A supplier to machine builders needs a belt-driven linear axis module: a carriage that runs along a rail, pulled by a toothed belt. Builders fit it horizontally into handling machines in dry, slightly dusty halls and run it two shifts a day. It is sold without motor, switches or cables. This brief covers the shortest version. Longer rails will be ordered too, and should need as few new parts as possible.

The customer's servo motor bolts on at one side: 120 mm IEC FF100 flange, 80 mm spigot, four M6 on a 100 mm circle, keyed shaft 19 x 40 mm. It gives 20 Nm at up to 3,000 rpm and may hang beside the machine frame. Payload plates have two rows of M8 screws, 96 mm apart. The frame also takes M8 screws. End-of-travel switches are M12 inductive barrels with 2 mm range.

Play must be adjustable, and lubrication must not need dismantling. The maker is a machining shop with a small assembly bench. It cannot harden or grind, and has tool money only for simple tools that 1,000 axes a year repay.

| Target | Value |
|---|---|
| Volume | 1,000 a year |
| Moving payload | 110 kg (1,100 N) |
| Standing load on the carriage | 1,700 N down or 3,000 N sideways |
| Thrust | 800 N |
| Speed on longer rails | 4 m/s |
| Stroke between end stops | at least 180 mm |
| Length overall | at most 600 mm |
| Width overall, without motor | at most 220 mm |
| Payload face above mounting face | at most 100 mm |
| Mass | at most 9.5 kg |
| Repeatability | 0.2 mm |
| Selling price | about €650 |

## Design

**What the motor allows**

The motor fixes the pulley's range. To reach 4 m/s at 3,000 rpm, one turn must move the carriage at least 80 mm. To pull 800 N with 20 Nm, it may move at most 157 mm (2π x 20 / 800). I take 26 teeth of 5 mm pitch: 130 mm a turn and a pitch radius of 20.7 mm. Full thrust then needs 800 N x 20.7 mm, or about 16.5 Nm, and 4 m/s needs 1,850 rpm. No reducer is needed.

**Where the belt returns**

The belt could loop round the outside of the rail. With a 60 mm rail the pulley radius would then exceed 30 mm, and 800 N would need more than 24 Nm, which the motor lacks. So the lower run goes back through the hollow of the rail. The hollow is at least 33 mm wide there, which leaves at least 4 mm beside each edge of the 25 mm belt. The upper run passes 3 mm above the rail.

**Guiding the carriage**

Size 15 ball rails are the obvious guide. They stand about 24 mm high. On top of this rail, 71 mm above the mounting face, they reach 95 mm before there is any carriage plate, and a plate with M8 slots breaks the 100 mm limit. They also want accurate seats along the whole rail, which works against the price.

Instead, two 10 mm hardened rods lie in the rail's flanks, and four bought track rollers with arched grooves run on them from outside. Rods and rollers arrive hardened and ground, so the shop needs neither process. Two rollers sit on plain studs and two on studs with 0.75 mm of eccentricity, which take out the play.

The hard case is 3,000 N sideways at the payload face, 34 mm above the rods: 102 Nm of roll. Across rods 54.7 mm apart, that is 930 N along the axis of each roller. The grooves touch the rods at 30 degrees, so this also spreads the rollers by 930 / tan 30° = 1,600 N. On the loaded side 1,500 N of direct push is added, giving 3,100 N. The studs are 42CrMo4. Their 12 mm journals see at most 44 Nm at the shoulder, or 260 MPa, against a yield of at least 650 when quenched and tempered.

**Rail and carriage as extrusions**

The rail is 6063-T6, 60 x 60 mm and 442 mm long. Its section is about 1,800 mm², or 2.1 kg; in steel it would weigh 4.1 kg more and break the mass limit. With 1,700 N at mid-span it sags about 0.06 mm (FL³/48EI, I about 750,000 mm⁴). The rods are laid into open seats and the lips are rolled shut on them, so there are no rod screws along the rail. A longer axis changes only the rail, rods and belt, until its sag calls for supports.

The carriage body is a 6061-T6 extrusion, 144 x 144 mm in plan, with a 9 mm deck over the belt. It is solid beside the tunnel because the rollers try to spread it. Its two T-slots match the 96 mm payload rows. Roller seats are finished in one set-up so that they lie level.

**One block for both ends**

A die-cast block would need a tool that 2,000 blocks a year do not repay. One extrusion brings the foot slots and a rough bore, and the same machined block serves both ends.

The 47 mm bore goes straight through. The belt round the pulley measures 43.4 mm and the pulley's flanges 45 mm, so the pulley with its two 6906 bearings slides in from one side as a cartridge. Circlips and shims hold it.

Two M6 cap screws hold the lower half of each block to the rail. Screws at the upper corners would cross the bearing bore. There, 9 mm tie pins stand in the rail's end, and cone-point screws from the block's sides draw them in.

**Holding and tensioning the belt**

Each belt end lies in a steel jaw with eight grooves, under a 3 mm plate. At 800 N that is 100 N a tooth, plus pretension. The plates' edges slide in slit screw ports of the carriage, where set screws push them inward to tension the belt.

**Reaching the motor**

Fitting the motor shaft straight into the pulley would save width, but would tie the motor's bearings to the belt pull. The width limit leaves room for an 82 mm turned adapter with a size 19 claw coupling inside. The coupling carries 26 Nm continuously against 16.5 Nm. Its star is 0.1 mm oversize at each leg, so it has no backlash. The pulley is aluminium, and its keyway flank carries about 2,200 N on 16 x 3 mm, or 46 MPa against a yield of 240; its wear under reversing loads is to be tested. A flat on the adapter's neck clears the carriage's end fittings by 1.8 mm, even with the carriage solid against the block.

**Dirt, oil and end of travel**

Moulded wiper plates close both carriage ends and hold oiled felts against the rods. Wicks in the carriage flanks oil the rods between the rollers. All are refilled through ball oilers from outside.

A steel pad under the carriage trips the customer's switches about 42 mm before the rubber buffers, ahead of the last 40 mm, which are kept for shock absorbers. The pad covers only part of each switch's face, so the trip points are to be tested. The switches' holders clamp in the rail's lower groove and can be shifted. Cables are the customer's, as is any drag chain for the payload.

**Assembly and service**

Rods, groove nuts and tie pins go into the rail first, then the carriage slides on and its eccentrics are set. The blocks follow with their pulleys. The coupling hub is pressed on with the pulley's far end on an anvil, so the bearings stay unloaded. The belt is threaded, clamped with the carriage pushed aside, and tensioned. Slot nuts, wipers, switch parts and adapter come last. Later, unscrewing the wiper plates and sliding them back (at one end, with the switch target taken off first) gives access to the belt tension and to the screws that lock the roller studs. The eccentrics then turn from below with the payload in place.

**Check against the brief**

- Volume, 1,000 a year: not shown yet. Extrusions and two small moulds are the main tooling, and their cost per axis must be worked out.
- Moving payload, 110 kg: to be tested for roller life, at two shifts a day in slightly dusty air.
- 1,700 N down: 425 N a roller and 0.06 mm of rail sag; to be proof-loaded.
- 3,000 N sideways: to be tested. At the payload face I estimate that the roller gauge opens 0.4 mm, with almost 200 MPa in the carriage against a yield of 240. The rollers on the loaded side also take 930 N axially together with 3,100 N radially, which their rating must still confirm.
- Thrust, 800 N: 16.5 Nm plus about 0.6 Nm of drag suits the motor and coupling; belt and clamps are to be pull-tested.
- Speed, 4 m/s: 1,850 rpm is within the motor's range; running is to be tested.
- Stroke, at least 180 mm: met, 267 mm between the rubber buffers, or 187 mm between shock absorbers of 40 mm stroke.
- Length, at most 600 mm: met, 594 mm over the motor flange.
- Width, at most 220 mm: met, 198 mm from the far oiler to the motor face.
- Payload face, at most 100 mm: met, 90 mm.
- Mass, at most 9.5 kg: met, about 8.2 kg.
- Repeatability: to be tested.
- Price: not costed; parts and labour must be added up before release. The shared block, rolled-in rods and bought rollers serve it.

Some weak spots remain. The motor flange reaches 4 mm below the mounting face, so the frame must leave room. The screw seats leave only 0.9 mm to the outer foot slot, and the strength of that wall is not yet calculated. Those slots are 5.5 mm high inside and take flat nuts, not DIN 508 T-nuts. The buffers are meant for homing and slow overruns, up to a speed that I have yet to work out; the drive must stop a loaded carriage. That last point I cannot leave so: a drive that fails at the motor's full 20 Nm pulls with 967 N and brings 258 J to the stop on this rail (967 N x 0.267 m), and 110 kg at 4 m/s bring 880 J (½ x 110 x 4²), enough to break the load loose. A safe stop is missed so far. Before the axis is released, shock absorbers for the machine frame must be chosen for both ends and must stop a fully loaded carriage on test. The rail leaves them 40 mm of stroke at each end, over which they brake with about 6.5 kN (258 J / 40 mm); a 382 mm rail would leave 13.5 mm and take about 15 kN (200 J / 13.5 mm). Still to be worked out are their type, the point where they meet the carriage or its load, and the longer stroke that 880 J and the drive's push need on longer rails. The model has only the rubber buffers. A 1 m rail would sag about 0.7 mm under 1,700 N and would want support between the blocks, which must still be designed.

design.py (build123d, millimetres) builds the pieces and their assembly, and ends with product, the parts list, where each made piece names the folder of its shop programs. Its other words: bodies: what moves as one, the first standing still; joins: how the copies of a body hold; joints: a tree, each at 0 in the pose drawn; flexible: thin and springy; stops: copies that meet at the end of a range; couples: gears, screws, belts and cables; order: each copy with the way it comes from, and how far; show: about six seconds of the product at work; stands: false if it is held, hung or bolted down; mounted: what a wall, door or bench holds; part_of: the larger machine; carries: the load of its use; yearly: how many are made in a year; spec: the ratings, loads, sizes and flows of such a product; drives: what moves each axis; tools: tool points with their payload. Part 1 of 2:

FILE: design.py
"""Belt-driven linear axis, size 60: roller carriage on two rods, HTD 5M belt, claw coupling and motor adapter.

X runs across the rail toward the motor, Y along it from the drive block to the idler block.
Heights are counted from the level of the pulley axes and guide rods.
"""
from math import atan2, cos, degrees, pi, radians, remainder, sin, sqrt, tan

from build123d import *


# ---- Layout
LENGTH = 560
AXIS_Z = 60  # pulley axes and rods above the lowest point of the flange
CARRIAGE_Y = 270.5

# ---- Threads and holes
PITCH = {3: 0.5, 4: 0.7, 5: 0.8, 6: 1, 8: 1.25}
CLEARANCE = {3: 3.4, 4: 4.5, 6: 6.6, 8: 8.6}
DRILL_POINT = 140
LEAD_IN = 0.3
ROD_GRUB_L, HUB_GRUB_L, TENSION_GRUB_L = 6, 5, 8  # set screws
CONE_GRUB_L, CONE_TIP_D = 12, 1.5  # ISO 4027 M6, for the tie pins and the roller studs

# ---- Pulley blocks, origin on the pulley axis
BLOCK_W, BLOCK_CHAMFER = 80, 2.5
BLOCK_OUT, BLOCK_IN = 26, 33  # pulley axis to the outer and to the inner face
BLOCK_TOP, BLOCK_BASE = 26, -56
BORE_D, BORE_LEAD = 47, 0.5
SEAT_D = BORE_D + 0.02  # H7: the outer rings slide in by hand, and bearing retainer keeps them from creeping
SIDE_SQUARE, SIDE_THREAD, SIDE_DRILLED = 42, 12, 15.5  # four M6 round the bore
FOOT_SLOT_Y = (-10.5, 19.5)  # T-slots for the maker's M8 slot nuts, as in the carriage, or flat square nuts DIN 562
FOOT_MOUTH, FOOT_LIP, FOOT_W, FOOT_H = 10.4, 6, 17.4, 11.5
WINDOW_W, WINDOW_H, WINDOW_Z = 36, 7, 19.5  # the belt's ways in and out
ROD_HOLE_D, ROD_HOLE_DEPTH, ROD_GRUB_IN = 10.1, 7.5, 4.5
TIE_HOLE_D, TIE_HOLE_DEPTH, TIE_GRUB_IN = 9.2, 8.8, 5.5
HEAD_SEAT_D, HEAD_SEAT_DEPTH, BLOCK_SEAT_DEPTH = 11, 6, 6.4  # for ISO 4762 M6; the blocks' seats to DIN 974
CLIP_GROOVE_D, CLIP_GROOVE_W = 49.5, 1.85  # for DIN 472 47
BUFFER_D, BUFFER_H, BUFFER_X, BUFFER_Z = 12, 3, 33.5, 19.5
DRIVE_BUFFER_W, DRIVE_BUFFER_L, DRIVE_BUFFER_H, DRIVE_BUFFER_X = 4.2, 24, 4, 35.2  # meet the wiper's legs between its opening and the target
CAP_D, CAP_H, CAP_WALL = 50, 3, 2.2
SKIRT_D, SKIRT_WALL, FINGERS, FINGER_GAP = 46.8, 1.1, 8, 12
BEAD_D, BEAD_LAND, BEAD_LEAD, BEAD_RETURN = 47.7, 0.3, 20, 30  # the ramps in degrees
BEAD_GROOVE_D, BEAD_GROOVE_IN = 48.2, 5.5
BEAD_Z = BEAD_GROOVE_IN + (BEAD_D - SEAT_D) / 2 / tan(radians(BEAD_RETURN))  # the return ramp bears on the groove's edge
SKIRT_L = BEAD_Z + BEAD_LAND + (BEAD_D - SKIRT_D) / 2 / tan(radians(BEAD_LEAD))
NOTCH_W, NOTCH_H = 7, 0.8  # under the rim, for a screwdriver

# ---- Profile and rods
PROFILE, PROFILE_Z, PROFILE_R = 60, -15, 1
PROFILE_L = LENGTH - 2 * (BLOCK_OUT + BLOCK_IN)
GROOVE_OFFSET, VEE = 15, 5  # two grooves a face: vees on top and underneath, rod seats in the flanks
PORT, TIE_X = 24, 22  # four M6 screw ports; the upper two stand further in, clear of the rods
PORT_CORE_D, PORT_THREAD, PORT_DRILLED = 4, 20, 24  # extruded small, and drilled to place from the rod seats
PORTS = [(side * x, z) for x, z in ((TIE_X, PORT), (PORT, -PORT)) for side in (1, -1)]
HOLLOW, LOBE, LOBE_HALF = 16.5, 23, 6  # half sizes of the cross-shaped hollow
ROD_D, ROD_OVER = 10, 7
ROD_GAUGE_BAND = 0.1  # plus or minus, over the two rods, so that both enter a block's holes
ROD_L = PROFILE_L + 2 * ROD_OVER
TIE_D, TIE_HEAD, TIE_THREAD, TIE_NECK_D, TIE_NECK_W = 9, 8.6, 12, 4.6, 1.5
TIE_KEY, TIE_KEY_DEPTH, TIE_PILOT = 3, 1.8, 2.3  # hexagon socket
TIE_CROWN = (TIE_D / 2 - TIE_NECK_D / 2) * tan(radians(90 - DRILL_POINT / 2))  # the head follows the drill's point
TIE_BITE = 1.4  # of the cone screw on the flank; it can draw 0.8 further

# ---- Belt and pulleys, HTD 5M
BELT_PITCH, BELT_W, BELT_TEETH = 5, 25, 228
TOOTH_R, TOOTH_H, BELT_BACK, CORD_OFFSET = 1.5, 2.1, 1.6, 0.57
PULLEY_TEETH = 26
PITCH_R = PULLEY_TEETH * BELT_PITCH / (2 * pi)
PULLEY_R = PITCH_R - CORD_OFFSET
PULLEY_Y = (BLOCK_OUT, LENGTH - BLOCK_OUT)
CENTRES = PULLEY_Y[1] - PULLEY_Y[0]
BELT_GAP = 2 * CENTRES + (PULLEY_TEETH - BELT_TEETH) * BELT_PITCH  # between the belt's ends
BELT_TOP = PULLEY_R + BELT_BACK
PULLEY_W, PULLEY_END = 28, 30
GROOVE_R, GROOVE_H, GROOVE_MOUTH, TIP_R = 1.6, 2.2, 3.7, 0.45
JOURNAL_D = 30.01  # k5 for a 6906 bearing
RIM_D, RIM_T, RIM_HUB_D, RIM_W = 45, 1.5, 34, 5  # pulley flange
BEARING_BORE, BEARING_W = 30, 9  # 6906
BEARING_X = PULLEY_W / 2 + RIM_W
SHIM_T, CLIP_T = 0.5, 1.75
CLIP_X = BEARING_X + BEARING_W + SHIM_T

# ---- Claw coupling, size 19: 26 Nm lasting and 52 Nm at the peak, against 16.5 Nm at full thrust
CLAWS, CLAW_D, CLAW_BORE, CLAW_H, CLAW_LEAD, CLAW_ROOM = 3, 40, 22, 14, 0.8, 16
STAR_LEG, STAR_W, STAR_BORE, STAR_PRELOAD = 8, 12, 18, 0.1
HUB_L, HUB_D, HUB_DISC, HUB_GRUB = 25, 34, 5, 10
HUB_BORE, KEY_W, KEY_TO = 19, 6, 12.3  # H7 with a DIN 6885 keyway; 22 of a motor's 19 x 40 shaft (IEC 60072) lie in it
STUB_D, STUB_X, STUB_L, STUB_SHOULDER_D = HUB_BORE + 0.01, 38, 24.5, 29  # the drive pulley's shaft end, k6
KEY_L, KEY_SUNK = 22, 3.5  # DIN 6885 A 6 x 6
KEY_X, KEY_FLOOR = STUB_X + STUB_L / 2, HUB_BORE / 2 - KEY_SUNK
STAR_X = STUB_X + HUB_L + CLAW_ROOM / 2
HUB_END = STAR_X + CLAW_ROOM / 2 + HUB_L

# ---- Motor adapter for an IEC FF100 flange: 120 across, with an 80 spigot and four M6 on a 100 circle
ADAPTER_L, NECK_D, NECK_CHAMFER, ADAPTER_BORE = 82, 70, 1.5, 45
FLANGE_D, FLANGE_T, RECESS_D, RECESS_DEPTH, MOTOR_PCD = 120, 14, 80, 4, 100
SPIGOT_D, SPIGOT_H, SPIGOT_BORE, SPIGOT_STEP = 46.96, 3, 42, 5
ADAPTER_SEAT, ADAPTER_HOLE_D, ADAPTER_EDGE = 71, 6.4, 0.5
NECK_FLAT, NECK_FLAT_L = 28, 36  # lets the carriage run solid against the block with nothing touching the neck
ACCESS_D, ACCESS_Z = 10, HUB_END - HUB_GRUB - BLOCK_W / 2  # for the key to the motor hub's set screw

# ---- Carriage, origin between the rods
BODY_L, BODY_W, BODY_TOP, BODY_BOTTOM, BODY_R = 144, 144, 34, -14, 3
TUNNEL_X, TUNNEL_Z, TUNNEL_R = 33.5, 16, 3
SLOT_X, SLOT_MOUTH, SLOT_W, SLOT_LIP, SLOT_FLOOR = 48, 10.5, 14.4, 30.5, 25  # T-slots for M8 nuts
BODY_SLOT_W, SLOT_R = 17.8, 0.4  # wider under the body's lips than in the wiper plates
SIDE_LINE_Z, SIDE_LINE = 9, 0.4
CHANNEL_X, SLIT = 19.3, 3.3  # for the belt adjusters
END_PORT_X, END_PORT_THREAD = 25, 30  # M6 for the tension screws
WIPER_THREAD, WIPER_DRILLED = 14, 16  # the ports' mouths are opened to M8
ROLLER_X, ROLLER_Y, ECCENTRIC = 48, 50, 0.75
ROLLER_D, ROLLER_W, ROLLER_BORE, ROLLER_TO_ROD = 35, 15.9, 12, 20.65  # LFR5201-10
ROD_X = ROLLER_X - ROLLER_TO_ROD
POCKET_D, DECK_Z = 38.5, 10
STUD_SEAT_D, STUD_SEAT_DEPTH, STUD_GRUB_Z = 20, 13.5, 17.5  # H7
STUD_D, STUD_END, SHOULDER_D, COLLAR_D, COLLAR_T, SHANK_D, SHANK_H = 12.01, -11.5, 17, 25, 1.5, 19.98, 13.2
SHANK_NECK_D, SHANK_NECK_W, STUD_BITE = 14.6, 0.8, 1.8  # the cone screw's groove, and its bite on the flank
STUD_KEY, STUD_KEY_DEPTH = 5, 4.5
STUD_GROOVE_D, STUD_GROOVE_W = 11.5, 1.1  # for DIN 471 12
JAW_TEETH, JAW_W, JAW_SCREW_X = 8, 38, 16
JAW_L = JAW_TEETH * BELT_PITCH
JAW_Y = (BELT_GAP + JAW_L) / 2 + BELT_PITCH  # one tooth of each belt end stands free
JAW_H, JAW_BED = BELT_TOP - TUNNEL_Z, BELT_W + 0.4
JAW_SQUEEZE = 0.2  # of the belt's back, once the plate lies on the jaw's cheeks
PLATE_W, PLATE_T, PLATE_R, SINK_D = 53.4, 3, 1, 9  # adjuster plate
END_PORT_Z = BELT_TOP + PLATE_T / 2
CHANNEL_Z = END_PORT_Z + SLIT / 2
NUT_L, NUT_W, NUT_SHOULDER, NUT_NECK, NUT_H, NUT_HOLES = 36, 16.4, 5, 10, 7.3, 18
NUT_PLACES = ((SLOT_X, 6.5), (-SLOT_X, -53.5))

# ---- Wiper plates and oiling
WIPER_T, WIPER_EDGE, WIPER_WALL, DRAFT = 12, 2, 3, 1
WIPER_GAP_X, WIPER_GAP_Z, WIPER_BELT_X, WIPER_BELT_Z = 32.8, 15.6, 13.5, 25
WIPER_SEAT_D, WIPER_SEAT_DEPTH = 13.3, 8  # for ISO 4762 M8
WIPER_RIB, SEAT_RIB, BRIDGE_X, TARGET_BOSS_D, TONGUE_CORE_X, TONGUE_CORE_Z, TONGUE_CORE_D = 2, 4, 17, 7.8, 16.5, 17.5, 2.8  # coring
FELT_W, FELT_T, FELT_END, FELT_ROOM, FELT_SQUEEZE = 10, 8, 59, 0.15, 1
OILER_X, OILER_D, OILER_L, OILER_HEAD_D, OILER_HEAD_H = 54.5, 5, 4, 6, 1.2  # drive-in ball oiler for a 5 mm hole
SLEEVE_HEX, SLEEVE_HEAD, SLEEVE_M, SLEEVE_PITCH = 14, 4, 10, 1
SLEEVE_THREAD, SLEEVE_L, SLEEVE_NOSE_D, SLEEVE_RELIEF = 11, 36, 8.4, 2
SLEEVE_TAPPED, SLEEVE_SEAT_D = 14, 6.5
WICK_D, WICK_FLOOR = 6, 6
WICK_L = BODY_W / 2 - WICK_FLOOR - (ROD_X + ROD_D / 2) + FELT_SQUEEZE

# ---- Limit switch target and holders
TARGET_X, TARGET_W, TARGET_T, TARGET_TOP, TARGET_R = 44, 13, 1, 20.5, 2
TARGET_SCREW_Z, TARGET_HOLE_D, TARGET_PILOT_D = 16.3, 4.2, 3.1
PAD_L, PAD_T, PAD_SINK_D = 50, 3, 6.8  # passes 1.5 over the holders and trips a 2 mm switch about 42 before each pair of buffers, ahead of the frame's shock absorbers
PAD_SCREW_Y, PAD_THREAD, PAD_DRILLED, LEG_HOLE_D = (-17, 17), 7, 9, 3.8
HOLDER_Y = (164, 397)
HOLDER_L, HOLDER_H, HOLDER_W, HOLDER_FACE, HOLDER_WEB, HOLDER_WEB_R = 40, 30, 25, 7, 16, 3
HOLDER_TOP, HOLDER_SCREW_Y, HOLDER_HOLE_D, HOLDER_SEAT_D = 10.5, 10, 6.4, 10.6  # origin on the screws' line
HOLDER_SHOULDER = ((13, 4.5), (20, -2.5))
SWITCH_X, SWITCH_D = 11.5, 12.1  # for an M12 barrel switch, which set screws in the two middle M4 holes clamp
SMALL_PITCH_Y, SMALL_Z, SMALL_THREAD, SMALL_DRILLED, SMALL_SINK = 16, (5.5, -16.5), 9, 11.5, 0.2
HOLDER_Z = PROFILE_Z - GROOVE_OFFSET
ROUND_NUT_D, ROUND_NUT_L, ROUND_NUT_FLAT = 9.8, 34, 1.8  # the flat stays clear of the holder's back
ROUND_NUT_X = ROD_X + 0.25  # its screws draw it out against the groove's lips

# ---- Stroke, from buffer to buffer
CARRIAGE_HALF = BODY_L / 2 + WIPER_T
TARGET_L = CARRIAGE_HALF + PAD_L / 2  # the target's leg under the carriage
END_Y = BLOCK_OUT + BLOCK_IN + CARRIAGE_HALF
TRAVEL = (END_Y + DRIVE_BUFFER_H - CARRIAGE_Y, LENGTH - END_Y - BUFFER_H - CARRIAGE_Y)
FEED = PULLEY_TEETH * BELT_PITCH / 360  # mm a degree

SIDES = (1, -1)
STANDING = (Align.CENTER, Align.CENTER, Align.MIN)
HANGING = (Align.CENTER, Align.CENTER, Align.MAX)


# ---------------------------------------------------------------- sketches and features
def outline(corners):
    """A face through corners (x, y) or (x, y, radius)."""
    area = sum(a[0] * b[1] - a[1] * b[0] for a, b in zip(corners, [*corners[1:], corners[0]]))
    with BuildSketch() as sketch:
        Polygon(*[c[:2] for c in corners[::1 if area > 0 else -1]], align=None)
        for radius in sorted({c[2] for c in corners if len(c) > 2}):
            spots = [Vector(c[:2]) for c in corners if c[2:] == (radius,)]
            fillet([v for v in sketch.vertices() if any((Vector(v) - s).length < 1e-6 for s in spots)], radius)
    return sketch.sketch.face()


def symmetric(half):
    """The corners of a right half, followed by their mirror images."""
    return [*half, *[(-c[0], *c[1:]) for c in reversed(half)]]


def lathe_section(corners):
    """A half section (radius, z), to be revolved about Z."""
    return Plane.XZ * outline(corners)


def drafted(face, height, angle):
    """A face on XY raised to a height; it narrows by the angle, or widens if that is negative."""
    prism = Solid.extrude(face, (0, 0, height))
    return prism.draft(prism.faces().filter_by(Plane.XY, reverse=True), Plane.XY, angle)


def facing(origin, normal):
    """A place on a face, for holes that go in against its normal."""
    return Plane(origin, z_dir=normal).location


def point_length(d):
    return d / 2 / tan(radians(DRILL_POINT / 2))


def tap_drill(size):
    return round(size - PITCH[size] + 0.01, 1)


def flat_hole(d, depth):
    Cylinder(d / 2, depth, align=HANGING, mode=Mode.SUBTRACT)


def drilled_hole(d, depth):
    flat_hole(d, depth)
    with Locations((0, 0, -depth)):
        Cone(0, d / 2, point_length(d), align=HANGING, mode=Mode.SUBTRACT)


def lead_in(d, size=LEAD_IN):
    Cone(d / 2, d / 2 + size, size, align=HANGING, mode=Mode.SUBTRACT)


def tapped_hole(size, thread, drilled=None):
    flat_hole(size, thread)
    if drilled:
        drilled_hole(tap_drill(size), drilled)


def hex_socket(across, top, depth):
    with BuildSketch(Plane.XY.offset(top)) as key:
        RegularPolygon(across / 2, 6, major_radius=False)
    extrude(key.sketch, -depth, mode=Mode.SUBTRACT)


def cone_groove(d, neck_d, neck_w, screw_z, bite):
    """A groove with 45 degree flanks, from below. A cone screw at screw_z bears on the upper flank only, and draws the pin upward."""
    flank, top = (d - neck_d) / 2, screw_z + CONE_TIP_D / 2 + bite
    return [(d / 2, top - 2 * flank - neck_w), (neck_d / 2, top - flank - neck_w), (neck_d / 2, top - flank), (d / 2, top)]


def side_holes():
    """The square of four screws round a pulley bore."""
    return [(a * SIDE_SQUARE / 2, b * SIDE_SQUARE / 2) for a in SIDES for b in SIDES]


# ---------------------------------------------------------------- rail
def profile_section():
    """As it is once the lips of the upper seats have been rolled shut on the rods."""
    half = PROFILE / 2
    top = [(GROOVE_OFFSET - VEE, half, 0.5), (GROOVE_OFFSET, half - VEE, 1), (GROOVE_OFFSET + VEE, half, 0.5), (half, half, PROFILE_R)]
    inside = [(LOBE_HALF, LOBE, 3), (LOBE_HALF, HOLLOW, 2), (HOLLOW, HOLLOW, 3), (HOLLOW, LOBE_HALF, 2), (LOBE, LOBE_HALF, 3)]
    skin, hollow = (outline(symmetric([*q, *[(x, -y, r) for x, y, r in reversed(q)]])) for q in (top, inside))
    with BuildSketch() as section:
        add(skin)
        with GridLocations(2 * ROD_X, 2 * GROOVE_OFFSET, 2, 2):
            Circle(ROD_D / 2, mode=Mode.SUBTRACT)
        lips = [v for v in section.vertices() if abs(abs(v.X) - half) < 1e-6 and abs(abs(v.Y) - GROOVE_OFFSET) < ROD_D / 2]
        fillet(lips, 0.4)
        add(hollow, mode=Mode.SUBTRACT)
        with Locations(*PORTS):
            Circle(PORT_CORE_D / 2, mode=Mode.SUBTRACT)
    return section.sketch


def make_profile():
    with BuildPart() as part:
        extrude(Plane.XZ * profile_section(), PROFILE_L / 2, both=True)
        with Locations(*[facing((x, end * PROFILE_L / 2, z), (0, end, 0)) for end in SIDES for x, z in PORTS]):
            tapped_hole(6, PORT_THREAD, PORT_DRILLED)
    return part.part


def make_guide_rod():
    with BuildPart() as part:
        Cylinder(ROD_D / 2, ROD_L)
        chamfer(part.edges().filter_by(GeomType.CIRCLE), 0.5)
    return part.part


def tie_pin_corners():
    """From the threaded tip to the head. A cone screw in the block bears in the groove and draws the block onto the profile."""
    r, neck = TIE_D / 2, TIE_NECK_D / 2
    return [(2.3, -TIE_THREAD), (3, -TIE_THREAD + 0.7), (3, -2.7), (2.4, -2.1), (2.4, 0), (r, 0),
            *cone_groove(TIE_D, TIE_NECK_D, TIE_NECK_W, TIE_GRUB_IN, TIE_BITE), (r, TIE_HEAD), (neck, TIE_HEAD + TIE_CROWN)]


def make_tie_pin():
    top = TIE_HEAD + TIE_CROWN
    with BuildPart() as part:
        revolve(lathe_section([(0, -TIE_THREAD), *tie_pin_corners(), (0, top)]))
        with Locations((0, 0, top)):
            drilled_hole(TIE_KEY, TIE_PILOT)
        hex_socket(TIE_KEY, top, TIE_KEY_DEPTH)
    return part.part


# ---------------------------------------------------------------- pulley blocks
def block_section():
    """Seen along the pulley axis: y to the right, z up."""
    c, lip, roof = BLOCK_CHAMFER, BLOCK_BASE + FOOT_LIP, BLOCK_BASE + FOOT_H
    slot = symmetric([(FOOT_MOUTH / 2, BLOCK_BASE, 0.5), (FOOT_MOUTH / 2, lip, 0.5), (FOOT_W / 2, lip, 0.5), (FOOT_W / 2, roof, 1.5)])[::-1]
    return outline([(-BLOCK_OUT, BLOCK_BASE + c), (-BLOCK_OUT + c, BLOCK_BASE), *[(at + y, z, r) for at in FOOT_SLOT_Y for y, z, r in slot],
                    (BLOCK_IN - c, BLOCK_BASE), (BLOCK_IN, BLOCK_BASE + c), (BLOCK_IN, BLOCK_TOP - c), (BLOCK_IN - c, BLOCK_TOP),
                    (-BLOCK_OUT + c, BLOCK_TOP), (-BLOCK_OUT, BLOCK_TOP - c)])


ROD_LEVELS = (PROFILE_Z + GROOVE_OFFSET, PROFILE_Z - GROOVE_OFFSET)
TIE_Z, BLOCK_SCREW_Z = PROFILE_Z + PORT, PROFILE_Z - PORT


def make_pulley_block():
    with BuildPart() as part:
        extrude(Plane.YZ * block_section(), BLOCK_W / 2, both=True)
        # Bearing bore, ring grooves and the holes of both sides
        Cylinder(SEAT_D / 2, BLOCK_W, rotation=(0, 90, 0), mode=Mode.SUBTRACT)
        for side in SIDES:
            x, out = side * BLOCK_W / 2, (side, 0, 0)
            with Locations(facing((x, 0, 0), out)):
                lead_in(SEAT_D, BORE_LEAD)
            with Locations(facing((side * (CLIP_X + CLIP_GROOVE_W), 0, 0), out)):
                flat_hole(CLIP_GROOVE_D, CLIP_GROOVE_W)
            with Locations(facing((x - side * BEAD_GROOVE_IN, 0, 0), out)):
                flat_hole(BEAD_GROOVE_D, CLIP_GROOVE_W)
            with Locations(*[facing((x, y, z), out) for y, z in side_holes()]):
                tapped_hole(6, SIDE_THREAD, SIDE_DRILLED)
                lead_in(6)
            with Locations(*[facing((x, BLOCK_IN - ROD_GRUB_IN, z), out) for z in ROD_LEVELS]):
                tapped_hole(5, BLOCK_W / 2 - ROD_X)
                lead_in(5)
            with Locations(facing((x, BLOCK_IN - TIE_GRUB_IN, TIE_Z), out)):
                tapped_hole(6, BLOCK_W / 2 - TIE_X - 1)
                lead_in(6)
        # Inner face: belt windows, seats for the rods and tie pins
        with BuildSketch(Plane.XZ):
            with Locations((0, WINDOW_Z), (0, -WINDOW_Z)):
                SlotOverall(WINDOW_W, WINDOW_H)
        extrude(amount=-BLOCK_IN, mode=Mode.SUBTRACT)
        with Locations(*[facing((side * ROD_X, BLOCK_IN, z), (0, 1, 0)) for side in SIDES for z in ROD_LEVELS]):
            flat_hole(ROD_HOLE_D, ROD_HOLE_DEPTH)
            lead_in(ROD_HOLE_D)
        with Locations(*[facing((side * TIE_X, BLOCK_IN, TIE_Z), (0, 1, 0)) for side in SIDES]):
            drilled_hole(TIE_HOLE_D, TIE_HOLE_DEPTH)
            lead_in(TIE_HOLE_D)
        # Outer face: two cap screws
        with Locations(*[facing((side * PORT, -BLOCK_OUT, BLOCK_SCREW_Z), (0, -1, 0)) for side in SIDES]):
            flat_hole(HEAD_SEAT_D, BLOCK_SEAT_DEPTH)
            lead_in(HEAD_SEAT_D)
            flat_hole(CLEARANCE[6], BLOCK_OUT + BLOCK_IN)
    return part.part


def cap_section():
    """The head and its skirt, before the skirt is slit. The bead has a ramp each way."""
    r, skirt, bead, inside = CAP_D / 2, SKIRT_D / 2, BEAD_D / 2, SKIRT_D / 2 - SKIRT_WALL
    root = BEAD_Z - (bead - skirt) / tan(radians(BEAD_RETURN))
    return lathe_section([(0, CAP_H), (r - 0.1, CAP_H, 2), (r, 0), (skirt, 0), (skirt, -root), (bead, -BEAD_Z), (bead, -BEAD_Z - BEAD_LAND),
                          (skirt, -SKIRT_L), (inside + 0.1, -SKIRT_L), (inside, CAP_H - CAP_WALL, 0.6), (0, CAP_H - CAP_WALL)])


def cap_notch(length):
    """The pry notch under the rim, from the skirt out along +Y."""
    with BuildPart() as part:
        with BuildSketch(Plane.XZ.offset(-SKIRT_D / 2)):
            Trapezoid(NOTCH_W + NOTCH_H, NOTCH_H, 60, align=(Align.CENTER, Align.MIN))
        extrude(amount=-length)
    return part.part


def make_bore_cap():
    """Eight fingers snap into a shallow groove of the bore. A blade in the notch lifts it off."""
    with BuildPart() as part:
        revolve(cap_section())
        with BuildSketch():
            with PolarLocations(SKIRT_D / 2 - SKIRT_WALL, FINGERS):
                Rectangle(4 * SKIRT_WALL, FINGER_GAP)
        extrude(amount=-SKIRT_L, taper=-DRAFT, mode=Mode.SUBTRACT)
        add(cap_notch(CAP_D - SKIRT_D), mode=Mode.SUBTRACT)
    return part.part


def drive_buffer_section():
    with BuildSketch() as section:
        RectangleRounded(DRIVE_BUFFER_W, DRIVE_BUFFER_L, 1.5)
    return section.sketch


def make_drive_buffer():
    """The pair takes the full thrust in about 1.6 of its 3 mm of squeeze; after that the block's face is the stop."""
    with BuildPart() as part:
        extrude(drive_buffer_section(), DRIVE_BUFFER_H)
    return part.part


# ---------------------------------------------------------------- belt drive
def pulley_section():
    """26 round-bottomed HTD 5M grooves with rounded tips, the first on +X."""
    centre = PULLEY_R - GROOVE_H + GROOVE_R
    flare = (GROOVE_MOUTH / 2 - GROOVE_R) / (GROOVE_H - GROOVE_R)
    with BuildSketch() as groove:
        with BuildLine():
            CenterArc((centre, 0), GROOVE_R, 90, 180)
            Polyline((centre, GROOVE_R), (centre + 2, GROOVE_R + 2 * flare), (centre + 2, -GROOVE_R - 2 * flare), (centre, -GROOVE_R))
        make_face()
    with BuildSketch() as section:
        Circle(PULLEY_R)
        with PolarLocations(0, PULLEY_TEETH):
            add(groove.sketch, mode=Mode.SUBTRACT)
        fillet([v for v in section.vertices() if abs(Vector(v).length - PULLEY_R) < 1e-4], TIP_R)
    return section.sketch


def make_idler_pulley():
    with BuildPart() as part:
        Cylinder(JOURNAL_D / 2, 2 * PULLEY_END)
        chamfer(part.edges().filter_by(GeomType.CIRCLE), 0.5)
        extrude(pulley_section(), PULLEY_W / 2, both=True)
    return part.part


def stub_corners():
    """From the tip of the drive pulley's shaft end to its bearing journal."""
    stub, shoulder, journal, tip = STUB_D / 2, STUB_SHOULDER_D / 2, JOURNAL_D / 2, STUB_X + STUB_L
    return [(stub - 0.5, tip), (stub, tip - 0.5), (stub, STUB_X), (shoulder, STUB_X), (shoulder, PULLEY_END), (journal, PULLEY_END - 1.5)]


def make_drive_pulley():
    r = JOURNAL_D / 2
    with BuildPart() as part:
        revolve(lathe_section([(0, STUB_X + STUB_L), *stub_corners(), (r, 0.5 - PULLEY_END), (r - 0.5, -PULLEY_END), (0, -PULLEY_END)]))
        extrude(pulley_section(), PULLEY_W / 2, both=True)
        with BuildSketch(Plane.YZ.offset(KEY_FLOOR)):
            with Locations((0, KEY_X)):
                SlotOverall(KEY_L, KEY_W, rotation=90)
        extrude(amount=KEY_W, mode=Mode.SUBTRACT)
    return part.part


def make_pulley_flange():
    bore = BEARING_BORE / 2
    with BuildPart() as part:
        revolve(lathe_section([(bore + 0.5, 0), (RIM_D / 2, 0), (RIM_D / 2, RIM_T), (RIM_HUB_D / 2, RIM_T), (RIM_HUB_D / 2, RIM_W), (bore, RIM_W), (bore, 0.5)]))
    return part.part


def belt_place(s):
    """The belt at s along its cords, from the end on the idler's side: the point of its land (y, z) and its heading in degrees."""
    s += CARRIAGE_Y + BELT_GAP / 2 - PULLEY_Y[0]
    wrap = pi * PITCH_R
    half_laps, s = divmod(s, CENTRES + wrap)
    turned = max(s - CENTRES, 0) / PITCH_R
    y, z = min(s, CENTRES) - CENTRES / 2 + PULLEY_R * sin(turned), PULLEY_R * cos(turned)
    way = -1 if half_laps % 2 else 1
    return Location((way * y, way * z, 0), -degrees(turned) - 180 * half_laps)


def pulley_turn(index):
    """The least angle from +Y toward +Z at which that pulley's grooves meet the belt's teeth."""
    teeth = (belt_place((k + 0.5) * BELT_PITCH).position for k in range(BELT_TEETH))
    way = 1 if index else -1
    tooth = max(teeth, key=lambda p: way * p.X)
    return remainder(degrees(atan2(tooth.Y, tooth.X - way * CENTRES / 2)), 360 / PULLEY_TEETH)


def make_belt():
    """An open length; both ends lie in the carriage."""
    flank, half, back = TOOTH_H - TOOTH_R, CENTRES / 2, BELT_TOP
    ends = [CARRIAGE_Y - LENGTH / 2 + s * BELT_GAP / 2 for s in SIDES]
    with BuildPart() as part:
        with BuildSketch(Plane.YZ):
            edges, last = [], Vector(ends[0], PULLEY_R)
            for k in range(BELT_TEETH):
                place = belt_place((k + 0.5) * BELT_PITCH)
                a, b, c, d, e = ((place * Pos(p)).position for p in ((-TOOTH_R, 0), (-TOOTH_R, -flank), (0, -TOOTH_H), (TOOTH_R, -flank), (TOOTH_R, 0)))
                edges += [Edge.make_line(last, a), Edge.make_line(a, b), Edge.make_three_point_arc(b, c, d), Edge.make_line(d, e)]
                last = e
            with BuildLine():
                add(edges)
                Polyline(last, (ends[1], PULLEY_R), (ends[1], back), (-half, back))
                CenterArc((-half, 0), back, 90, 180)
                Line((-half, -back), (half, -back))
                CenterArc((half, 0), back, -90, 180)
                Polyline((half, back), (ends[0], back), (ends[0], PULLEY_R))
            make_face()
        extrude(amount=BELT_W / 2, both=True)
    return part.part


JAW_GROOVES = [(k - (JAW_TEETH - 1) / 2) * BELT_PITCH for k in range(JAW_TEETH)]


def make_belt_jaw():
    """Eight grooves take the belt's teeth between two cheeks. The origin is on top, level with the belt's back."""
    with BuildPart() as part:
        Box(JAW_W, JAW_L, JAW_H, align=HANGING)
        Box(JAW_BED, JAW_L, BELT_BACK - JAW_SQUEEZE, align=HANGING, mode=Mode.SUBTRACT)
        ball_z = -BELT_BACK - TOOTH_H + TOOTH_R
        with BuildPart(mode=Mode.PRIVATE) as groove:
            with BuildSketch(Plane.XY.offset(ball_z - TOOTH_R)):
                SlotCenterToCenter(BELT_W, 2 * TOOTH_R)
            extrude(amount=TOOTH_R - ball_z)
            fillet(groove.edges().group_by(Axis.Z)[0], TOOTH_R - 0.01)
        with Locations(*[(0, y) for y in JAW_GROOVES]):
            add(groove.part, mode=Mode.SUBTRACT)
        with Locations((JAW_SCREW_X, 0), (-JAW_SCREW_X, 0)):
            tapped_hole(4, JAW_H)
    return part.part


def make_adjuster_plate():
    """Lies on the belt's back. Its edges slide in the carriage's slit screw ports, where the tension screws push them."""
    with BuildPart() as part:
        with BuildSketch():
            RectangleRounded(PLATE_W, JAW_L, PLATE_R)
        extrude(amount=PLATE_T)
        with Locations((JAW_SCREW_X, 0, PLATE_T), (-JAW_SCREW_X, 0, PLATE_T)):
            flat_hole(CLEARANCE[4], PLATE_T)
            lead_in(CLEARANCE[4], (SINK_D - CLEARANCE[4]) / 2)
    return part.part


# ---------------------------------------------------------------- motor side
def adapter_corners():
    """Outside from the spigot to the motor face, then inside and back. The block's side is z = 0."""
    e, back, floor = ADAPTER_EDGE, ADAPTER_L - FLANGE_T, ADAPTER_L - RECESS_DEPTH
    spigot, neck, rim, recess, bore, throat = (d / 2 for d in (SPIGOT_D, NECK_D, FLANGE_D, RECESS_D, ADAPTER_BORE, SPIGOT_BORE))
    outside = [(spigot - e, -SPIGOT_H), (spigot, e - SPIGOT_H), (spigot, 0), (neck - NECK_CHAMFER, 0), (neck, NECK_CHAMFER), (neck, back),
               (rim - e, back), (rim, back + e), (rim, ADAPTER_L - e), (rim - e, ADAPTER_L)]
    inside = [(recess + e, ADAPTER_L), (recess, ADAPTER_L - e), (recess, floor), (bore + e, floor), (bore, floor - e),
              (bore, SPIGOT_STEP + bore - throat), (throat, SPIGOT_STEP), (throat, -SPIGOT_H)]
    return outside, inside


def motor_holes():
    return [(MOTOR_PCD / 2 * cos(radians(a)), MOTOR_PCD / 2 * sin(radians(a))) for a in (45, 135, 225, 315)]


def make_motor_adapter():
    outside, inside = adapter_corners()
    floor = ADAPTER_L - RECESS_DEPTH
    with BuildPart() as part:
        revolve(lathe_section(outside + inside))
        with Locations(*[(x, y, floor) for x, y in side_holes()]):
            flat_hole(HEAD_SEAT_D, floor - ADAPTER_SEAT)
            flat_hole(ADAPTER_HOLE_D, floor)
        with Locations(*[(x, y, ADAPTER_L) for x, y in motor_holes()]):
            tapped_hole(6, FLANGE_T)
            lead_in(6, ADAPTER_EDGE)
        # On the side toward the carriage
        with Locations((NECK_FLAT, 0, 0)):
            Box(NECK_D, NECK_D, NECK_FLAT_L, align=(Align.MIN, Align.CENTER, Align.MIN), mode=Mode.SUBTRACT)
        with Locations(facing((NECK_D / 2, 0, ACCESS_Z), (1, 0, 0))):
            flat_hole(ACCESS_D, NECK_D / 2)
    return part.part


def star_legs(width):
    """Six legs, the first on +X."""
    with BuildSketch() as legs:
        with PolarLocations(0, CLAWS, angular_range=180):
            Rectangle(2 * CLAW_D, width)
    return legs.sketch


def claw_section():
    """Three claws, in every second gap between the star's legs."""
    with BuildSketch() as gaps:
        Circle(CLAW_D / 2)
        Circle(CLAW_BORE / 2, mode=Mode.SUBTRACT)
        add(star_legs(STAR_LEG), mode=Mode.SUBTRACT)
    return Sketch([face for face in gaps.faces() if sin(CLAWS * atan2(face.center().Y, face.center().X)) > 0])


def make_motor_hub():
    """Either half of the coupling. The claws stand on z = 0; the shaft enters from below, its key on +X."""
    r, nose, bore = CLAW_D / 2, HUB_D / 2, HUB_BORE / 2
    with BuildPart() as part:
        revolve(lathe_section([(bore, 0), (r, 0), (r, 0.5 - HUB_DISC), (r - 0.5, -HUB_DISC), (nose, -HUB_DISC), (nose, 0.5 - HUB_L), (nose - 0.5, -HUB_L),
                               (bore + 0.8, -HUB_L), (bore, 0.8 - HUB_L)]))
        Box(KEY_TO, KEY_W, HUB_L, align=(Align.MIN, Align.CENTER, Align.MAX), mode=Mode.SUBTRACT)
        with Locations(facing((nose, 0, HUB_GRUB - HUB_L), (1, 0, 0))):
            tapped_hole(5, nose - KEY_TO)
        extrude(claw_section(), CLAW_H)
        chamfer(part.edges().group_by(Axis.Z)[-1].filter_by(GeomType.LINE), CLAW_LEAD)
    return part.part


# ---------------------------------------------------------------- carriage
def t_slot(top, width):
    """One T-slot about x = 0, from its left lip round to its right one."""
    return symmetric([(SLOT_MOUTH / 2, top, SLOT_R), (SLOT_MOUTH / 2, SLOT_LIP, SLOT_R), (width / 2, SLOT_LIP, SLOT_R), (width / 2, SLOT_FLOOR, SLOT_R)])[::-1]


def carriage_section():
    half = BODY_W / 2
    skin = outline(symmetric([*[(SLOT_X + x, z, r) for x, z, r in t_slot(BODY_TOP, BODY_SLOT_W)], (half, BODY_TOP, BODY_R),
                              (half, SIDE_LINE_Z + SIDE_LINE), (half - SIDE_LINE, SIDE_LINE_Z), (half, SIDE_LINE_Z - SIDE_LINE), (half, BODY_BOTTOM, BODY_R),
                              (TUNNEL_X, BODY_BOTTOM, 1), (TUNNEL_X, TUNNEL_Z, TUNNEL_R), (CHANNEL_X, TUNNEL_Z, 0.5), (CHANNEL_X, CHANNEL_Z - SLIT, 0.5),
                              (END_PORT_X, CHANNEL_Z - SLIT), (END_PORT_X, CHANNEL_Z)]))
    with BuildSketch() as section:
        add(skin)
        with Locations((END_PORT_X, END_PORT_Z), (-END_PORT_X, END_PORT_Z)):
            Circle(tap_drill(6) / 2, mode=Mode.SUBTRACT)
    return section.sketch


STUD_PLACES = [(side * ROLLER_X, end * ROLLER_Y) for side in SIDES for end in SIDES]
# The eccentrics, on the side away from the motor, stand in the middle of their throw
ROLLER_CENTRES = [(side * ROLLER_X, CARRIAGE_Y + end * (ROLLER_Y - throw), AXIS_Z) for side, throw in zip(SIDES, (0, ECCENTRIC)) for end in SIDES]


def make_carriage_body():
    with BuildPart() as part:
        extrude(Plane.XZ * carriage_section(), BODY_L / 2, both=True)
        # Roller pockets and stud seats, from underneath
        with Locations(*[facing((x, y, BODY_BOTTOM), (0, 0, -1)) for x, y in STUD_PLACES]):
            flat_hole(POCKET_D, DECK_Z - BODY_BOTTOM)
        with Locations(*[facing((x, y, DECK_Z), (0, 0, -1)) for x, y in STUD_PLACES]):
            flat_hole(STUD_SEAT_D, STUD_SEAT_DEPTH)
            lead_in(STUD_SEAT_D)
        # End faces: the studs' cone screws, and the ports of the tension and wiper screws
        with Locations(*[facing((side * ROLLER_X, end * BODY_L / 2, STUD_GRUB_Z), (0, end, 0)) for side in SIDES for end in SIDES]):
            tapped_hole(6, BODY_L / 2 - ROLLER_Y)
        with Locations(*[facing((side * END_PORT_X, end * BODY_L / 2, END_PORT_Z), (0, end, 0)) for side in SIDES for end in SIDES]):
            tapped_hole(6, END_PORT_THREAD)
            tapped_hole(8, WIPER_THREAD, WIPER_DRILLED)
        with Locations(*[facing((side * BODY_W / 2, 0, 0), (side, 0, 0)) for side in SIDES]):
            flat_hole(SLEEVE_M, SLEEVE_TAPPED)
            flat_hole(SLEEVE_M - SLEEVE_PITCH, BODY_W / 2 - TUNNEL_X)
        with Locations(*[facing((TARGET_X, y, BODY_BOTTOM), (0, 0, -1)) for y in PAD_SCREW_Y]):
            tapped_hole(3, PAD_THREAD, PAD_DRILLED)
    return part.part


def shank_corners():
    """From the collar up. The cone screw in its groove draws the collar against the deck and locks the stud against turning."""
    r, top = SHANK_D / 2, DECK_Z + SHANK_H
    return [(r, DECK_Z), *cone_groove(SHANK_D, SHANK_NECK_D, SHANK_NECK_W, STUD_GRUB_Z, STUD_BITE), (r, top - LEAD_IN), (r - LEAD_IN, top)]


def journal_corners():
    """From the lower end to the collar, without the circlip's groove."""
    r, face, collar = STUD_D / 2, ROLLER_W / 2, DECK_Z - COLLAR_T
    return [(r - 0.5, STUD_END), (r, STUD_END + 0.5), (r, face), (SHOULDER_D / 2, face), (SHOULDER_D / 2, collar), (COLLAR_D / 2, collar), (COLLAR_D / 2, DECK_Z)]


def roller_stud(offset):
    """The roller's middle is z = 0; the shank stands offset along X from the journal."""
    with BuildPart() as part:
        revolve(lathe_section([(0, STUD_END), *journal_corners(), (0, DECK_Z)]))
        with BuildSketch(Plane.XY.offset(-ROLLER_W / 2)):
            Circle(STUD_D)
            Circle(STUD_GROOVE_D / 2, mode=Mode.SUBTRACT)
        extrude(amount=-STUD_GROOVE_W, mode=Mode.SUBTRACT)
        revolve(Pos(offset, 0) * lathe_section([(0, DECK_Z), *shank_corners(), (0, DECK_Z + SHANK_H)]), Axis((offset, 0, 0), (0, 0, 1)))
        with Locations(facing((0, 0, STUD_END), (0, 0, -1))):
            drilled_hole(STUD_KEY, STUD_KEY_DEPTH + 1.5)
        with BuildSketch(Plane.XY.offset(STUD_END)):
            RegularPolygon(STUD_KEY / 2, 6, major_radius=False)
        extrude(amount=STUD_KEY_DEPTH, mode=Mode.SUBTRACT)
    return part.part


def make_fixed_stud():
    return roller_stud(0)


def make_eccentric_stud():
    return roller_stud(ECCENTRIC)


def wiper_skin():
    """The wiper plate without its coring. Its back is z = 0, and y is the height."""
    vee_z = PROFILE_Z + PROFILE / 2 - VEE + 1
    gap = outline(symmetric([(WIPER_BELT_X, WIPER_BELT_Z, 0.5), (WIPER_BELT_X, vee_z + 1), (GROOVE_OFFSET, vee_z), (GROOVE_OFFSET + WIPER_GAP_Z - vee_z, WIPER_GAP_Z),
                             (WIPER_GAP_X, WIPER_GAP_Z, 0.5), (WIPER_GAP_X, BODY_BOTTOM - 2)]))
    slot = outline([c[:2] for c in t_slot(BODY_TOP + 2, SLOT_W)])
    with BuildPart() as part:
        with BuildSketch():
            with Locations((0, (BODY_TOP + BODY_BOTTOM) / 2)):
                RectangleRounded(BODY_W, BODY_TOP - BODY_BOTTOM, BODY_R)
        extrude(amount=WIPER_T, taper=DRAFT)
        fillet(part.edges().group_by(Axis.Z)[-1], WIPER_EDGE)
        for opening in (gap, Pos(SLOT_X, 0) * slot, Pos(-SLOT_X, 0) * slot):
            add(drafted(opening, WIPER_T, -DRAFT), mode=Mode.SUBTRACT)
        for side in SIDES:
            with Locations((side * END_PORT_X, END_PORT_Z, WIPER_T)):
                Cone(WIPER_SEAT_D / 2, WIPER_SEAT_D / 2 + 0.1, WIPER_SEAT_DEPTH, align=HANGING, mode=Mode.SUBTRACT)
                Cone(CLEARANCE[8] / 2 - 0.1, CLEARANCE[8] / 2 + 0.1, WIPER_T, align=HANGING, mode=Mode.SUBTRACT)
            with Locations((side * OILER_X, 0, WIPER_T)):
                flat_hole(OILER_D, WIPER_T - FELT_T)
        with Locations((TARGET_X, TARGET_SCREW_Z, WIPER_T)):
            Cone(TARGET_PILOT_D / 2 - 0.1, TARGET_PILOT_D / 2 + 0.12, WIPER_T, align=HANGING, mode=Mode.SUBTRACT)
    return part.part


def wiper_coring():
    """The pockets in the back: over the belt, above the vee tongues, in the legs, and a channel for each felt."""
    w, deep = WIPER_WALL, WIPER_T - WIPER_WALL
    left, right, low, high = WIPER_GAP_X + w, BODY_W / 2 - w, BODY_BOTTOM + w, BODY_TOP - w
    inner, outer, under_slot = SLOT_X - SLOT_W / 2 - w, SLOT_X + SLOT_W / 2 + w, SLOT_FLOOR - w
    rib, felt, seat = FELT_W / 2 + WIPER_RIB, FELT_W / 2 + FELT_ROOM, END_PORT_X + WIPER_SEAT_D / 2 + w - 0.5
    leg = [(left, low, 1), (right, low, 1), (right, high, 1), (outer, high, 1), (outer, under_slot, 1), (inner, under_slot, 1), (inner, high, 1),
           (END_PORT_X + SEAT_RIB, high, 0.8), (seat, END_PORT_Z + w, 3), (seat, under_slot), (left, under_slot - w), (left, rib, 1), (FELT_END + WIPER_RIB, rib, 1), (FELT_END + WIPER_RIB, -rib, 1), (left, -rib, 1)]
    channel = [(WIPER_GAP_X - 1, -felt), (FELT_END + FELT_ROOM, -felt), (FELT_END + FELT_ROOM, felt), (WIPER_GAP_X - 1, felt)]
    with BuildSketch() as deep_pockets:
        add([outline(leg), outline([(-c[0], *c[1:]) for c in leg]), outline(symmetric([(END_PORT_X - SEAT_RIB, high, 0.8), (BRIDGE_X, WIPER_BELT_Z + w, 1)]))])
        with Locations((TARGET_X, TARGET_SCREW_Z)):
            Circle(TARGET_BOSS_D / 2, mode=Mode.SUBTRACT)
            Rectangle(WIPER_RIB, TARGET_BOSS_D, align=(Align.CENTER, Align.MIN), mode=Mode.SUBTRACT)
    with BuildSketch() as shallow_pockets:
        add([outline(channel), outline([(-x, y) for x, y in channel])])
        with Locations(*[(side * TONGUE_CORE_X, TONGUE_CORE_Z) for side in SIDES]):
            Circle(TONGUE_CORE_D / 2)
    return [drafted(face, depth, DRAFT) for sketch, depth in ((deep_pockets, deep), (shallow_pockets, FELT_T)) for face in sketch.faces()]


def make_wiper_plate():
    with BuildPart() as part:
        add(wiper_skin())
        add(wiper_coring(), mode=Mode.SUBTRACT)
    return part.part


def felt_section():
    """Its hollow end wipes the rod, whose centre is the origin."""
    with BuildSketch() as section:
        with Locations((PROFILE / 2 + 0.6 - ROD_X, 0)):
            Rectangle(FELT_END - PROFILE / 2 - 0.6, FELT_W, align=(Align.MIN, Align.CENTER))
        Circle(ROD_D / 2 - FELT_SQUEEZE, mode=Mode.SUBTRACT)
    return section.sketch


def make_felt():
    with BuildPart() as part:
        extrude(felt_section(), FELT_T)
    return part.part


def sleeve_corners():
    """From the nose to the underside of the hexagon, which is z = 0."""
    nose, thread = SLEEVE_NOSE_D / 2, SLEEVE_M / 2
    rise = thread - nose
    return [(nose - LEAD_IN, -SLEEVE_L), (nose, LEAD_IN - SLEEVE_L), (nose, -SLEEVE_THREAD), (thread, rise - SLEEVE_THREAD), (thread, -SLEEVE_RELIEF - rise), (nose, -SLEEVE_RELIEF), (nose, 0)]


def make_oiler_sleeve():
    """Holds a wick against the rod, midway between the rollers."""
    with BuildPart() as part:
        with BuildSketch():
            RegularPolygon(SLEEVE_HEX / 2, 6, major_radius=False)
        extrude(amount=SLEEVE_HEAD)
        revolve(lathe_section([(0, -SLEEVE_L), *sleeve_corners(), (0, 0)]))
        with Locations(facing((0, 0, -SLEEVE_L), (0, 0, -1))):
            flat_hole(WICK_D, SLEEVE_L - WICK_FLOOR)
        with Locations((0, 0, SLEEVE_HEAD)):
            flat_hole(SLEEVE_SEAT_D, OILER_HEAD_H)
            flat_hole(OILER_D, SLEEVE_HEAD + WICK_FLOOR)
    return part.part


def make_slot_nut():
    section = outline(symmetric([(NUT_W / 2, 0), (NUT_W / 2, NUT_SHOULDER), (NUT_NECK / 2, NUT_SHOULDER), (NUT_NECK / 2, NUT_H)]))
    with BuildPart() as part:
        extrude(Plane.XZ * section, NUT_L / 2, both=True)
        with Locations((0, NUT_HOLES / 2, NUT_H), (0, -NUT_HOLES / 2, NUT_H)):
            tapped_hole(8, NUT_H)
    return part.part


# ---------------------------------------------------------------- limit switch fittings
def make_switch_target():
    """The origin is the inside corner of the bend; the long leg lies along +Y under the carriage."""
    t, top = TARGET_T, TARGET_TOP - BODY_BOTTOM
    section = outline([(0, top), (-t, top), (-t, -t, 2 * t), (TARGET_L, -t), (TARGET_L, 0), (0, 0, t)])
    with BuildPart() as part:
        extrude(Plane.YZ * section, TARGET_W / 2, both=True)
        fillet(part.edges().filter_by(Axis.Y).group_by(Axis.Z)[-1] + part.edges().filter_by(Axis.Z).group_by(Axis.Y)[-1], TARGET_R)
        with Locations(facing((0, 0, TARGET_SCREW_Z - BODY_BOTTOM), (0, 1, 0))):
            flat_hole(TARGET_HOLE_D, t)
        with Locations(*[(0, CARRIAGE_HALF + y, 0) for y in PAD_SCREW_Y]):
            flat_hole(LEG_HOLE_D, t)
    return part.part

def make_target_pad():
    """Lies under the target's leg in the middle of the carriage. Only the pad comes within range of the switches."""
    with BuildPart() as part:
        with BuildSketch():
            RectangleRounded(TARGET_W, PAD_L, TARGET_R)
        extrude(amount=PAD_T)
        with Locations(*[(0, y, PAD_T) for y in PAD_SCREW_Y]):
            flat_hole(CLEARANCE[3], PAD_T)
            lead_in(CLEARANCE[3], (PAD_SINK_D - CLEARANCE[3]) / 2)
    return part.part


def holder_back_corners():
    """The web and its shoulders, seen along X: y to the right, z up."""
    (y0, z0), (y1, z1) = HOLDER_SHOULDER
    return [(HOLDER_WEB / 2, HOLDER_TOP), (HOLDER_WEB / 2, z0, HOLDER_WEB_R), (y0, z0), (y1, z1), (y1, HOLDER_TOP - HOLDER_H)]


SMALL_HOLES = [(k * SMALL_PITCH_Y, z) for z in SMALL_Z for k in (-1, 0, 1)]


def make_switch_holder():
    """Its back, x = 0, lies on the profile's flank."""
    with BuildPart() as part:
        with Locations((HOLDER_W, 0, HOLDER_TOP)):
            Box(HOLDER_FACE, HOLDER_L, HOLDER_H, align=(Align.MAX, Align.CENTER, Align.MAX))
        chamfer(part.faces().sort_by(Axis.X)[-1].edges(), LEAD_IN)
        extrude(Plane.YZ * outline(symmetric(holder_back_corners())), HOLDER_W - HOLDER_FACE)
        with Locations((SWITCH_X, 0, HOLDER_TOP)):
            flat_hole(SWITCH_D, HOLDER_H)
        with Locations(*[facing((HOLDER_W, side * HOLDER_SCREW_Y, 0), (1, 0, 0)) for side in SIDES]):
            flat_hole(HOLDER_SEAT_D, HEAD_SEAT_DEPTH)
            flat_hole(HOLDER_HOLE_D, HOLDER_W)
        for y, z in SMALL_HOLES:
            with Locations(facing((HOLDER_W, y, z), (1, 0, 0))):
                tapped_hole(4, SMALL_THREAD, SMALL_DRILLED)
                lead_in(4, SMALL_SINK)
    return part.part


def make_groove_nut():
    """Lies along Z in the profile's lower groove, its flat toward +X."""
    with BuildPart() as part:
        Cylinder(ROUND_NUT_D / 2, ROUND_NUT_L)
        chamfer(part.edges().filter_by(GeomType.CIRCLE), 0.5)
        split(bisect_by=Plane.YZ.offset(ROUND_NUT_FLAT), keep=Keep.BOTTOM)
        with Locations(*[facing((ROUND_NUT_FLAT, 0, side * HOLDER_SCREW_Y), (1, 0, 0)) for side in SIDES]):
            tapped_hole(6, ROUND_NUT_D)
    return part.part


# ---------------------------------------------------------------- bought parts
def make_cap_screw(d, length):
    """ISO 4762."""
    head, key = {6: (10, 5), 8: (13, 6)}[d]
    with BuildPart() as part:
        revolve(lathe_section([(0, -length), (d / 2 - 0.6, -length), (d / 2, 0.6 - length), (d / 2, 0), (head / 2, 0), (head / 2, d - 0.5), (head / 2 - 0.5, d), (0, d)]))
        hex_socket(key, d, 0.55 * d)
    return part.part


def make_set_screw(d, length, tip=None):
    """ISO 4026, or ISO 4027 with a cone down to tip."""
    point = (d - tip) / 2 if tip else 0.6
    with BuildPart() as part:
        revolve(lathe_section([(0, -length), (d / 2 - point, -length), (d / 2, point - length), (d / 2, 0), (0, 0)]))
        hex_socket(d / 2, 0, 0.4 * d)
    return part.part


def make_countersunk_screw(d, length):
    """ISO 10642."""
    with BuildPart() as part:
        revolve(lathe_section([(0, -length), (0.4 * d, -length), (d / 2, 0.1 * d - length), (d / 2, -0.62 * d), (1.12 * d, 0), (0, 0)]))
        hex_socket({3: 2, 4: 2.5}[d], 0, 0.45 * d)
    return part.part


def make_target_screw():
    """Pan-head tapping screw 3.9 x 9.5."""
    with BuildPart() as part:
        revolve(lathe_section([(0, -9.5), (0.4, -9.5), (1.95, -6.4), (1.95, 0), (3.7, 0), (3.7, 2.6, 1.5), (1.2, 3.2), (0, 3.2)]))
        with BuildSketch(Plane.XY.offset(3.2)):
            Rectangle(4, 0.9)
            Rectangle(0.9, 4)
        extrude(amount=-1.8, mode=Mode.SUBTRACT)
    return part.part


def make_ring(bore, outside, width):
    with BuildPart() as part:
        Cylinder(outside / 2, width, align=STANDING)
        Cylinder(bore / 2, width, align=STANDING, mode=Mode.SUBTRACT)
    return part.part


def make_bearing_outer():
    """6906-2RS: the outer ring with its seals, which stand back from its faces."""
    r, w = BORE_D / 2, BEARING_W
    with BuildPart() as part:
        revolve(lathe_section([(17.6, 0.4), (21.2, 0.4), (21.2, 0), (r, 0, 0.3), (r, w, 0.3), (21.2, w), (21.2, w - 0.4), (17.6, w - 0.4)]))
    return part.part


def make_roller_outer():
    """LFR5201-10: the pointed-arch groove touches the rod 30 degrees above and below its middle."""
    r, half, arch = ROLLER_D / 2, ROLLER_W / 2, ROD_D / 2 + 0.4
    with BuildPart() as part:
        with BuildSketch(Plane.XZ):
            Polygon((9.1, 0.4 - half), (13.5, 0.4 - half), (13.5, -half), (r - 0.6, -half), (r, 0.6 - half), (r, half - 0.6), (r - 0.6, half), (13.5, half), (13.5, half - 0.4), (9.1, half - 0.4), align=None)
            with BuildSketch(mode=Mode.SUBTRACT):
                for side, mode in zip(SIDES, (Mode.ADD, Mode.INTERSECT)):
                    with Locations((ROLLER_TO_ROD + 0.4 * cos(radians(30)), side * 0.4 * sin(radians(30)))):
                        Circle(arch, mode=mode)
        revolve()
    return part.part


def make_circlip(inside, outside, thickness, lug_r):
    """DIN 471 or 472 as it sits in its groove, with two plier lugs at the radius lug_r."""
    with BuildPart() as part:
        with BuildSketch():
            Circle(outside / 2)
            Circle(inside / 2, mode=Mode.SUBTRACT)
            gap, lug = inside / 5, (outside - inside) / 2 - 0.8 * (outside > 20)
            Rectangle(outside, gap, align=(Align.MIN, Align.CENTER), mode=Mode.SUBTRACT)
            with Locations(*[(sqrt(lug_r ** 2 - (gap / 2 + lug) ** 2), side * (gap / 2 + lug)) for side in SIDES]):
                Circle(0.9 * lug)
                Circle(0.4 * lug, mode=Mode.SUBTRACT)
        extrude(amount=thickness)
    return part.part


def make_star():
    """Coupling spider, size 19; its legs are preloaded between the claws."""
    with BuildPart() as part:
        with BuildSketch():
            add(star_legs(STAR_LEG + STAR_PRELOAD))
            Circle(CLAW_D / 2, mode=Mode.INTERSECT)
            Circle(CLAW_BORE / 2 - 0.3)
            Circle(STAR_BORE / 2, mode=Mode.SUBTRACT)
        extrude(amount=STAR_W / 2, both=True)
    return part.part


def make_key():
    """DIN 6885 A, lying along Z with its underside on x = 0."""
    with BuildPart() as part:
        with BuildSketch(Plane.YZ):
            SlotOverall(KEY_L, KEY_W, rotation=90)
        extrude(amount=KEY_W)
    return part.part


def make_buffer(d, height):
    with BuildPart() as part:
        revolve(lathe_section([(0, 0), (d / 2, 0), (0.42 * d, -height, 1.2), (0, -height)]))
    return part.part


def make_oiler():
    """A sprung ball shuts its mouth."""
    root, crest = OILER_D / 2 - 0.15, OILER_D / 2 + 0.04  # the barbs are 5.2 across before they are driven in
    barbs = [corner for z in (-OILER_L, -OILER_L / 2) for corner in ((root, z), (crest, z + 0.6), (crest, z + 1.6), (root, z + 1.6))]
    with BuildPart() as part:
        revolve(lathe_section([(1.5, -OILER_L), *barbs, (root, 0), (OILER_HEAD_D / 2, 0),
                               (OILER_HEAD_D / 2, OILER_HEAD_H, 0.6), (1.6, OILER_HEAD_H), (1.1, 0.5), (1.5, 0)]))
        with Locations((0, 0, -0.4)):
            Sphere(1.5 + 0.05)
    return part.part


def make_wick():
    with BuildPart() as part:
        Cylinder(WICK_D / 2, WICK_L, align=HANGING)
    return part.part


if __name__ == "__main__":
    # Frames: the rail's middle, each block with +Y toward the rail, the carriage, and each end of the carriage
    rail = Pos(0, LENGTH / 2, AXIS_Z)
    blocks = [Pos(0, PULLEY_Y[0], AXIS_Z), Pos(0, PULLEY_Y[1], AXIS_Z) * Rot(0, 0, 180)]
    carriage = Pos(0, CARRIAGE_Y, AXIS_Z)
    ends = [carriage, carriage * Rot(0, 0, 180)]
    along, back = Rot(-90, 0, 0), Rot(90, 0, 0)  # +Z of a piece toward +Y, toward -Y
    outward = {1: Plane.YZ.location, -1: Rot(0, 0, 180) * Plane.YZ.location}  # +Z of a piece toward +X, toward -X
    sides = [block * outward[side] for block in blocks for side in SIDES]
    shafts = [Pos(0, y, AXIS_Z) * outward[1] * Rot(0, 0, pulley_turn(k)) for k, y in enumerate(PULLEY_Y)]
    adapter = blocks[0] * outward[1] * Pos(0, 0, BLOCK_W / 2)
    pulley_hub, motor_hub = shafts[0] * Pos(0, 0, STUB_X + HUB_L), shafts[0] * Pos(0, 0, HUB_END - HUB_L) * Rot(180, 0, 0)
    rollers = [Pos(centre) for centre in ROLLER_CENTRES]
    wipers = [end * Pos(0, -BODY_L / 2) * back for end in ends]
    adjusters = [end * Pos(0, -JAW_Y, BELT_TOP) for end in ends]
    sleeves = [carriage * outward[side] * Pos(0, 0, BODY_W / 2) for side in SIDES]
    pad = carriage * Pos(TARGET_X, 0, BODY_BOTTOM - TARGET_T) * Rot(180, 0, 0)
    holders = [Pos(PROFILE / 2, y, AXIS_Z + HOLDER_Z) for y in HOLDER_Y]

    rod, tie_pin, block_piece, cap, flange = make_guide_rod(), make_tie_pin(), make_pulley_block(), make_bore_cap(), make_pulley_flange()
    fixed_stud, eccentric_stud, wiper, felt, sleeve = make_fixed_stud(), make_eccentric_stud(), make_wiper_plate(), make_felt(), make_oiler_sleeve()
    jaw, plate, slot_nut, holder, groove_nut = make_belt_jaw(), make_adjuster_plate(), make_slot_nut(), make_switch_holder(), make_groove_nut()
    bearing_inner, bearing_outer, shim = make_ring(BEARING_BORE, 35, BEARING_W), make_bearing_outer(), make_ring(37, BORE_D - 0.1, SHIM_T)
    roller_inner, roller_outer = make_ring(ROLLER_BORE, 18, ROLLER_W), make_roller_outer()
    bore_clip, stud_clip = make_circlip(41, CLIP_GROOVE_D, CLIP_T, 20.8), make_circlip(STUD_GROOVE_D, 15.5, 1, 7.8)
    block_screw, adapter_screw, holder_screw = make_cap_screw(6, 70), make_cap_screw(6, 80), make_cap_screw(6, 25)
    wiper_screw, clamp_screw, pad_screw = make_cap_screw(8, 16), make_countersunk_screw(4, 8), make_countersunk_screw(3, 10)
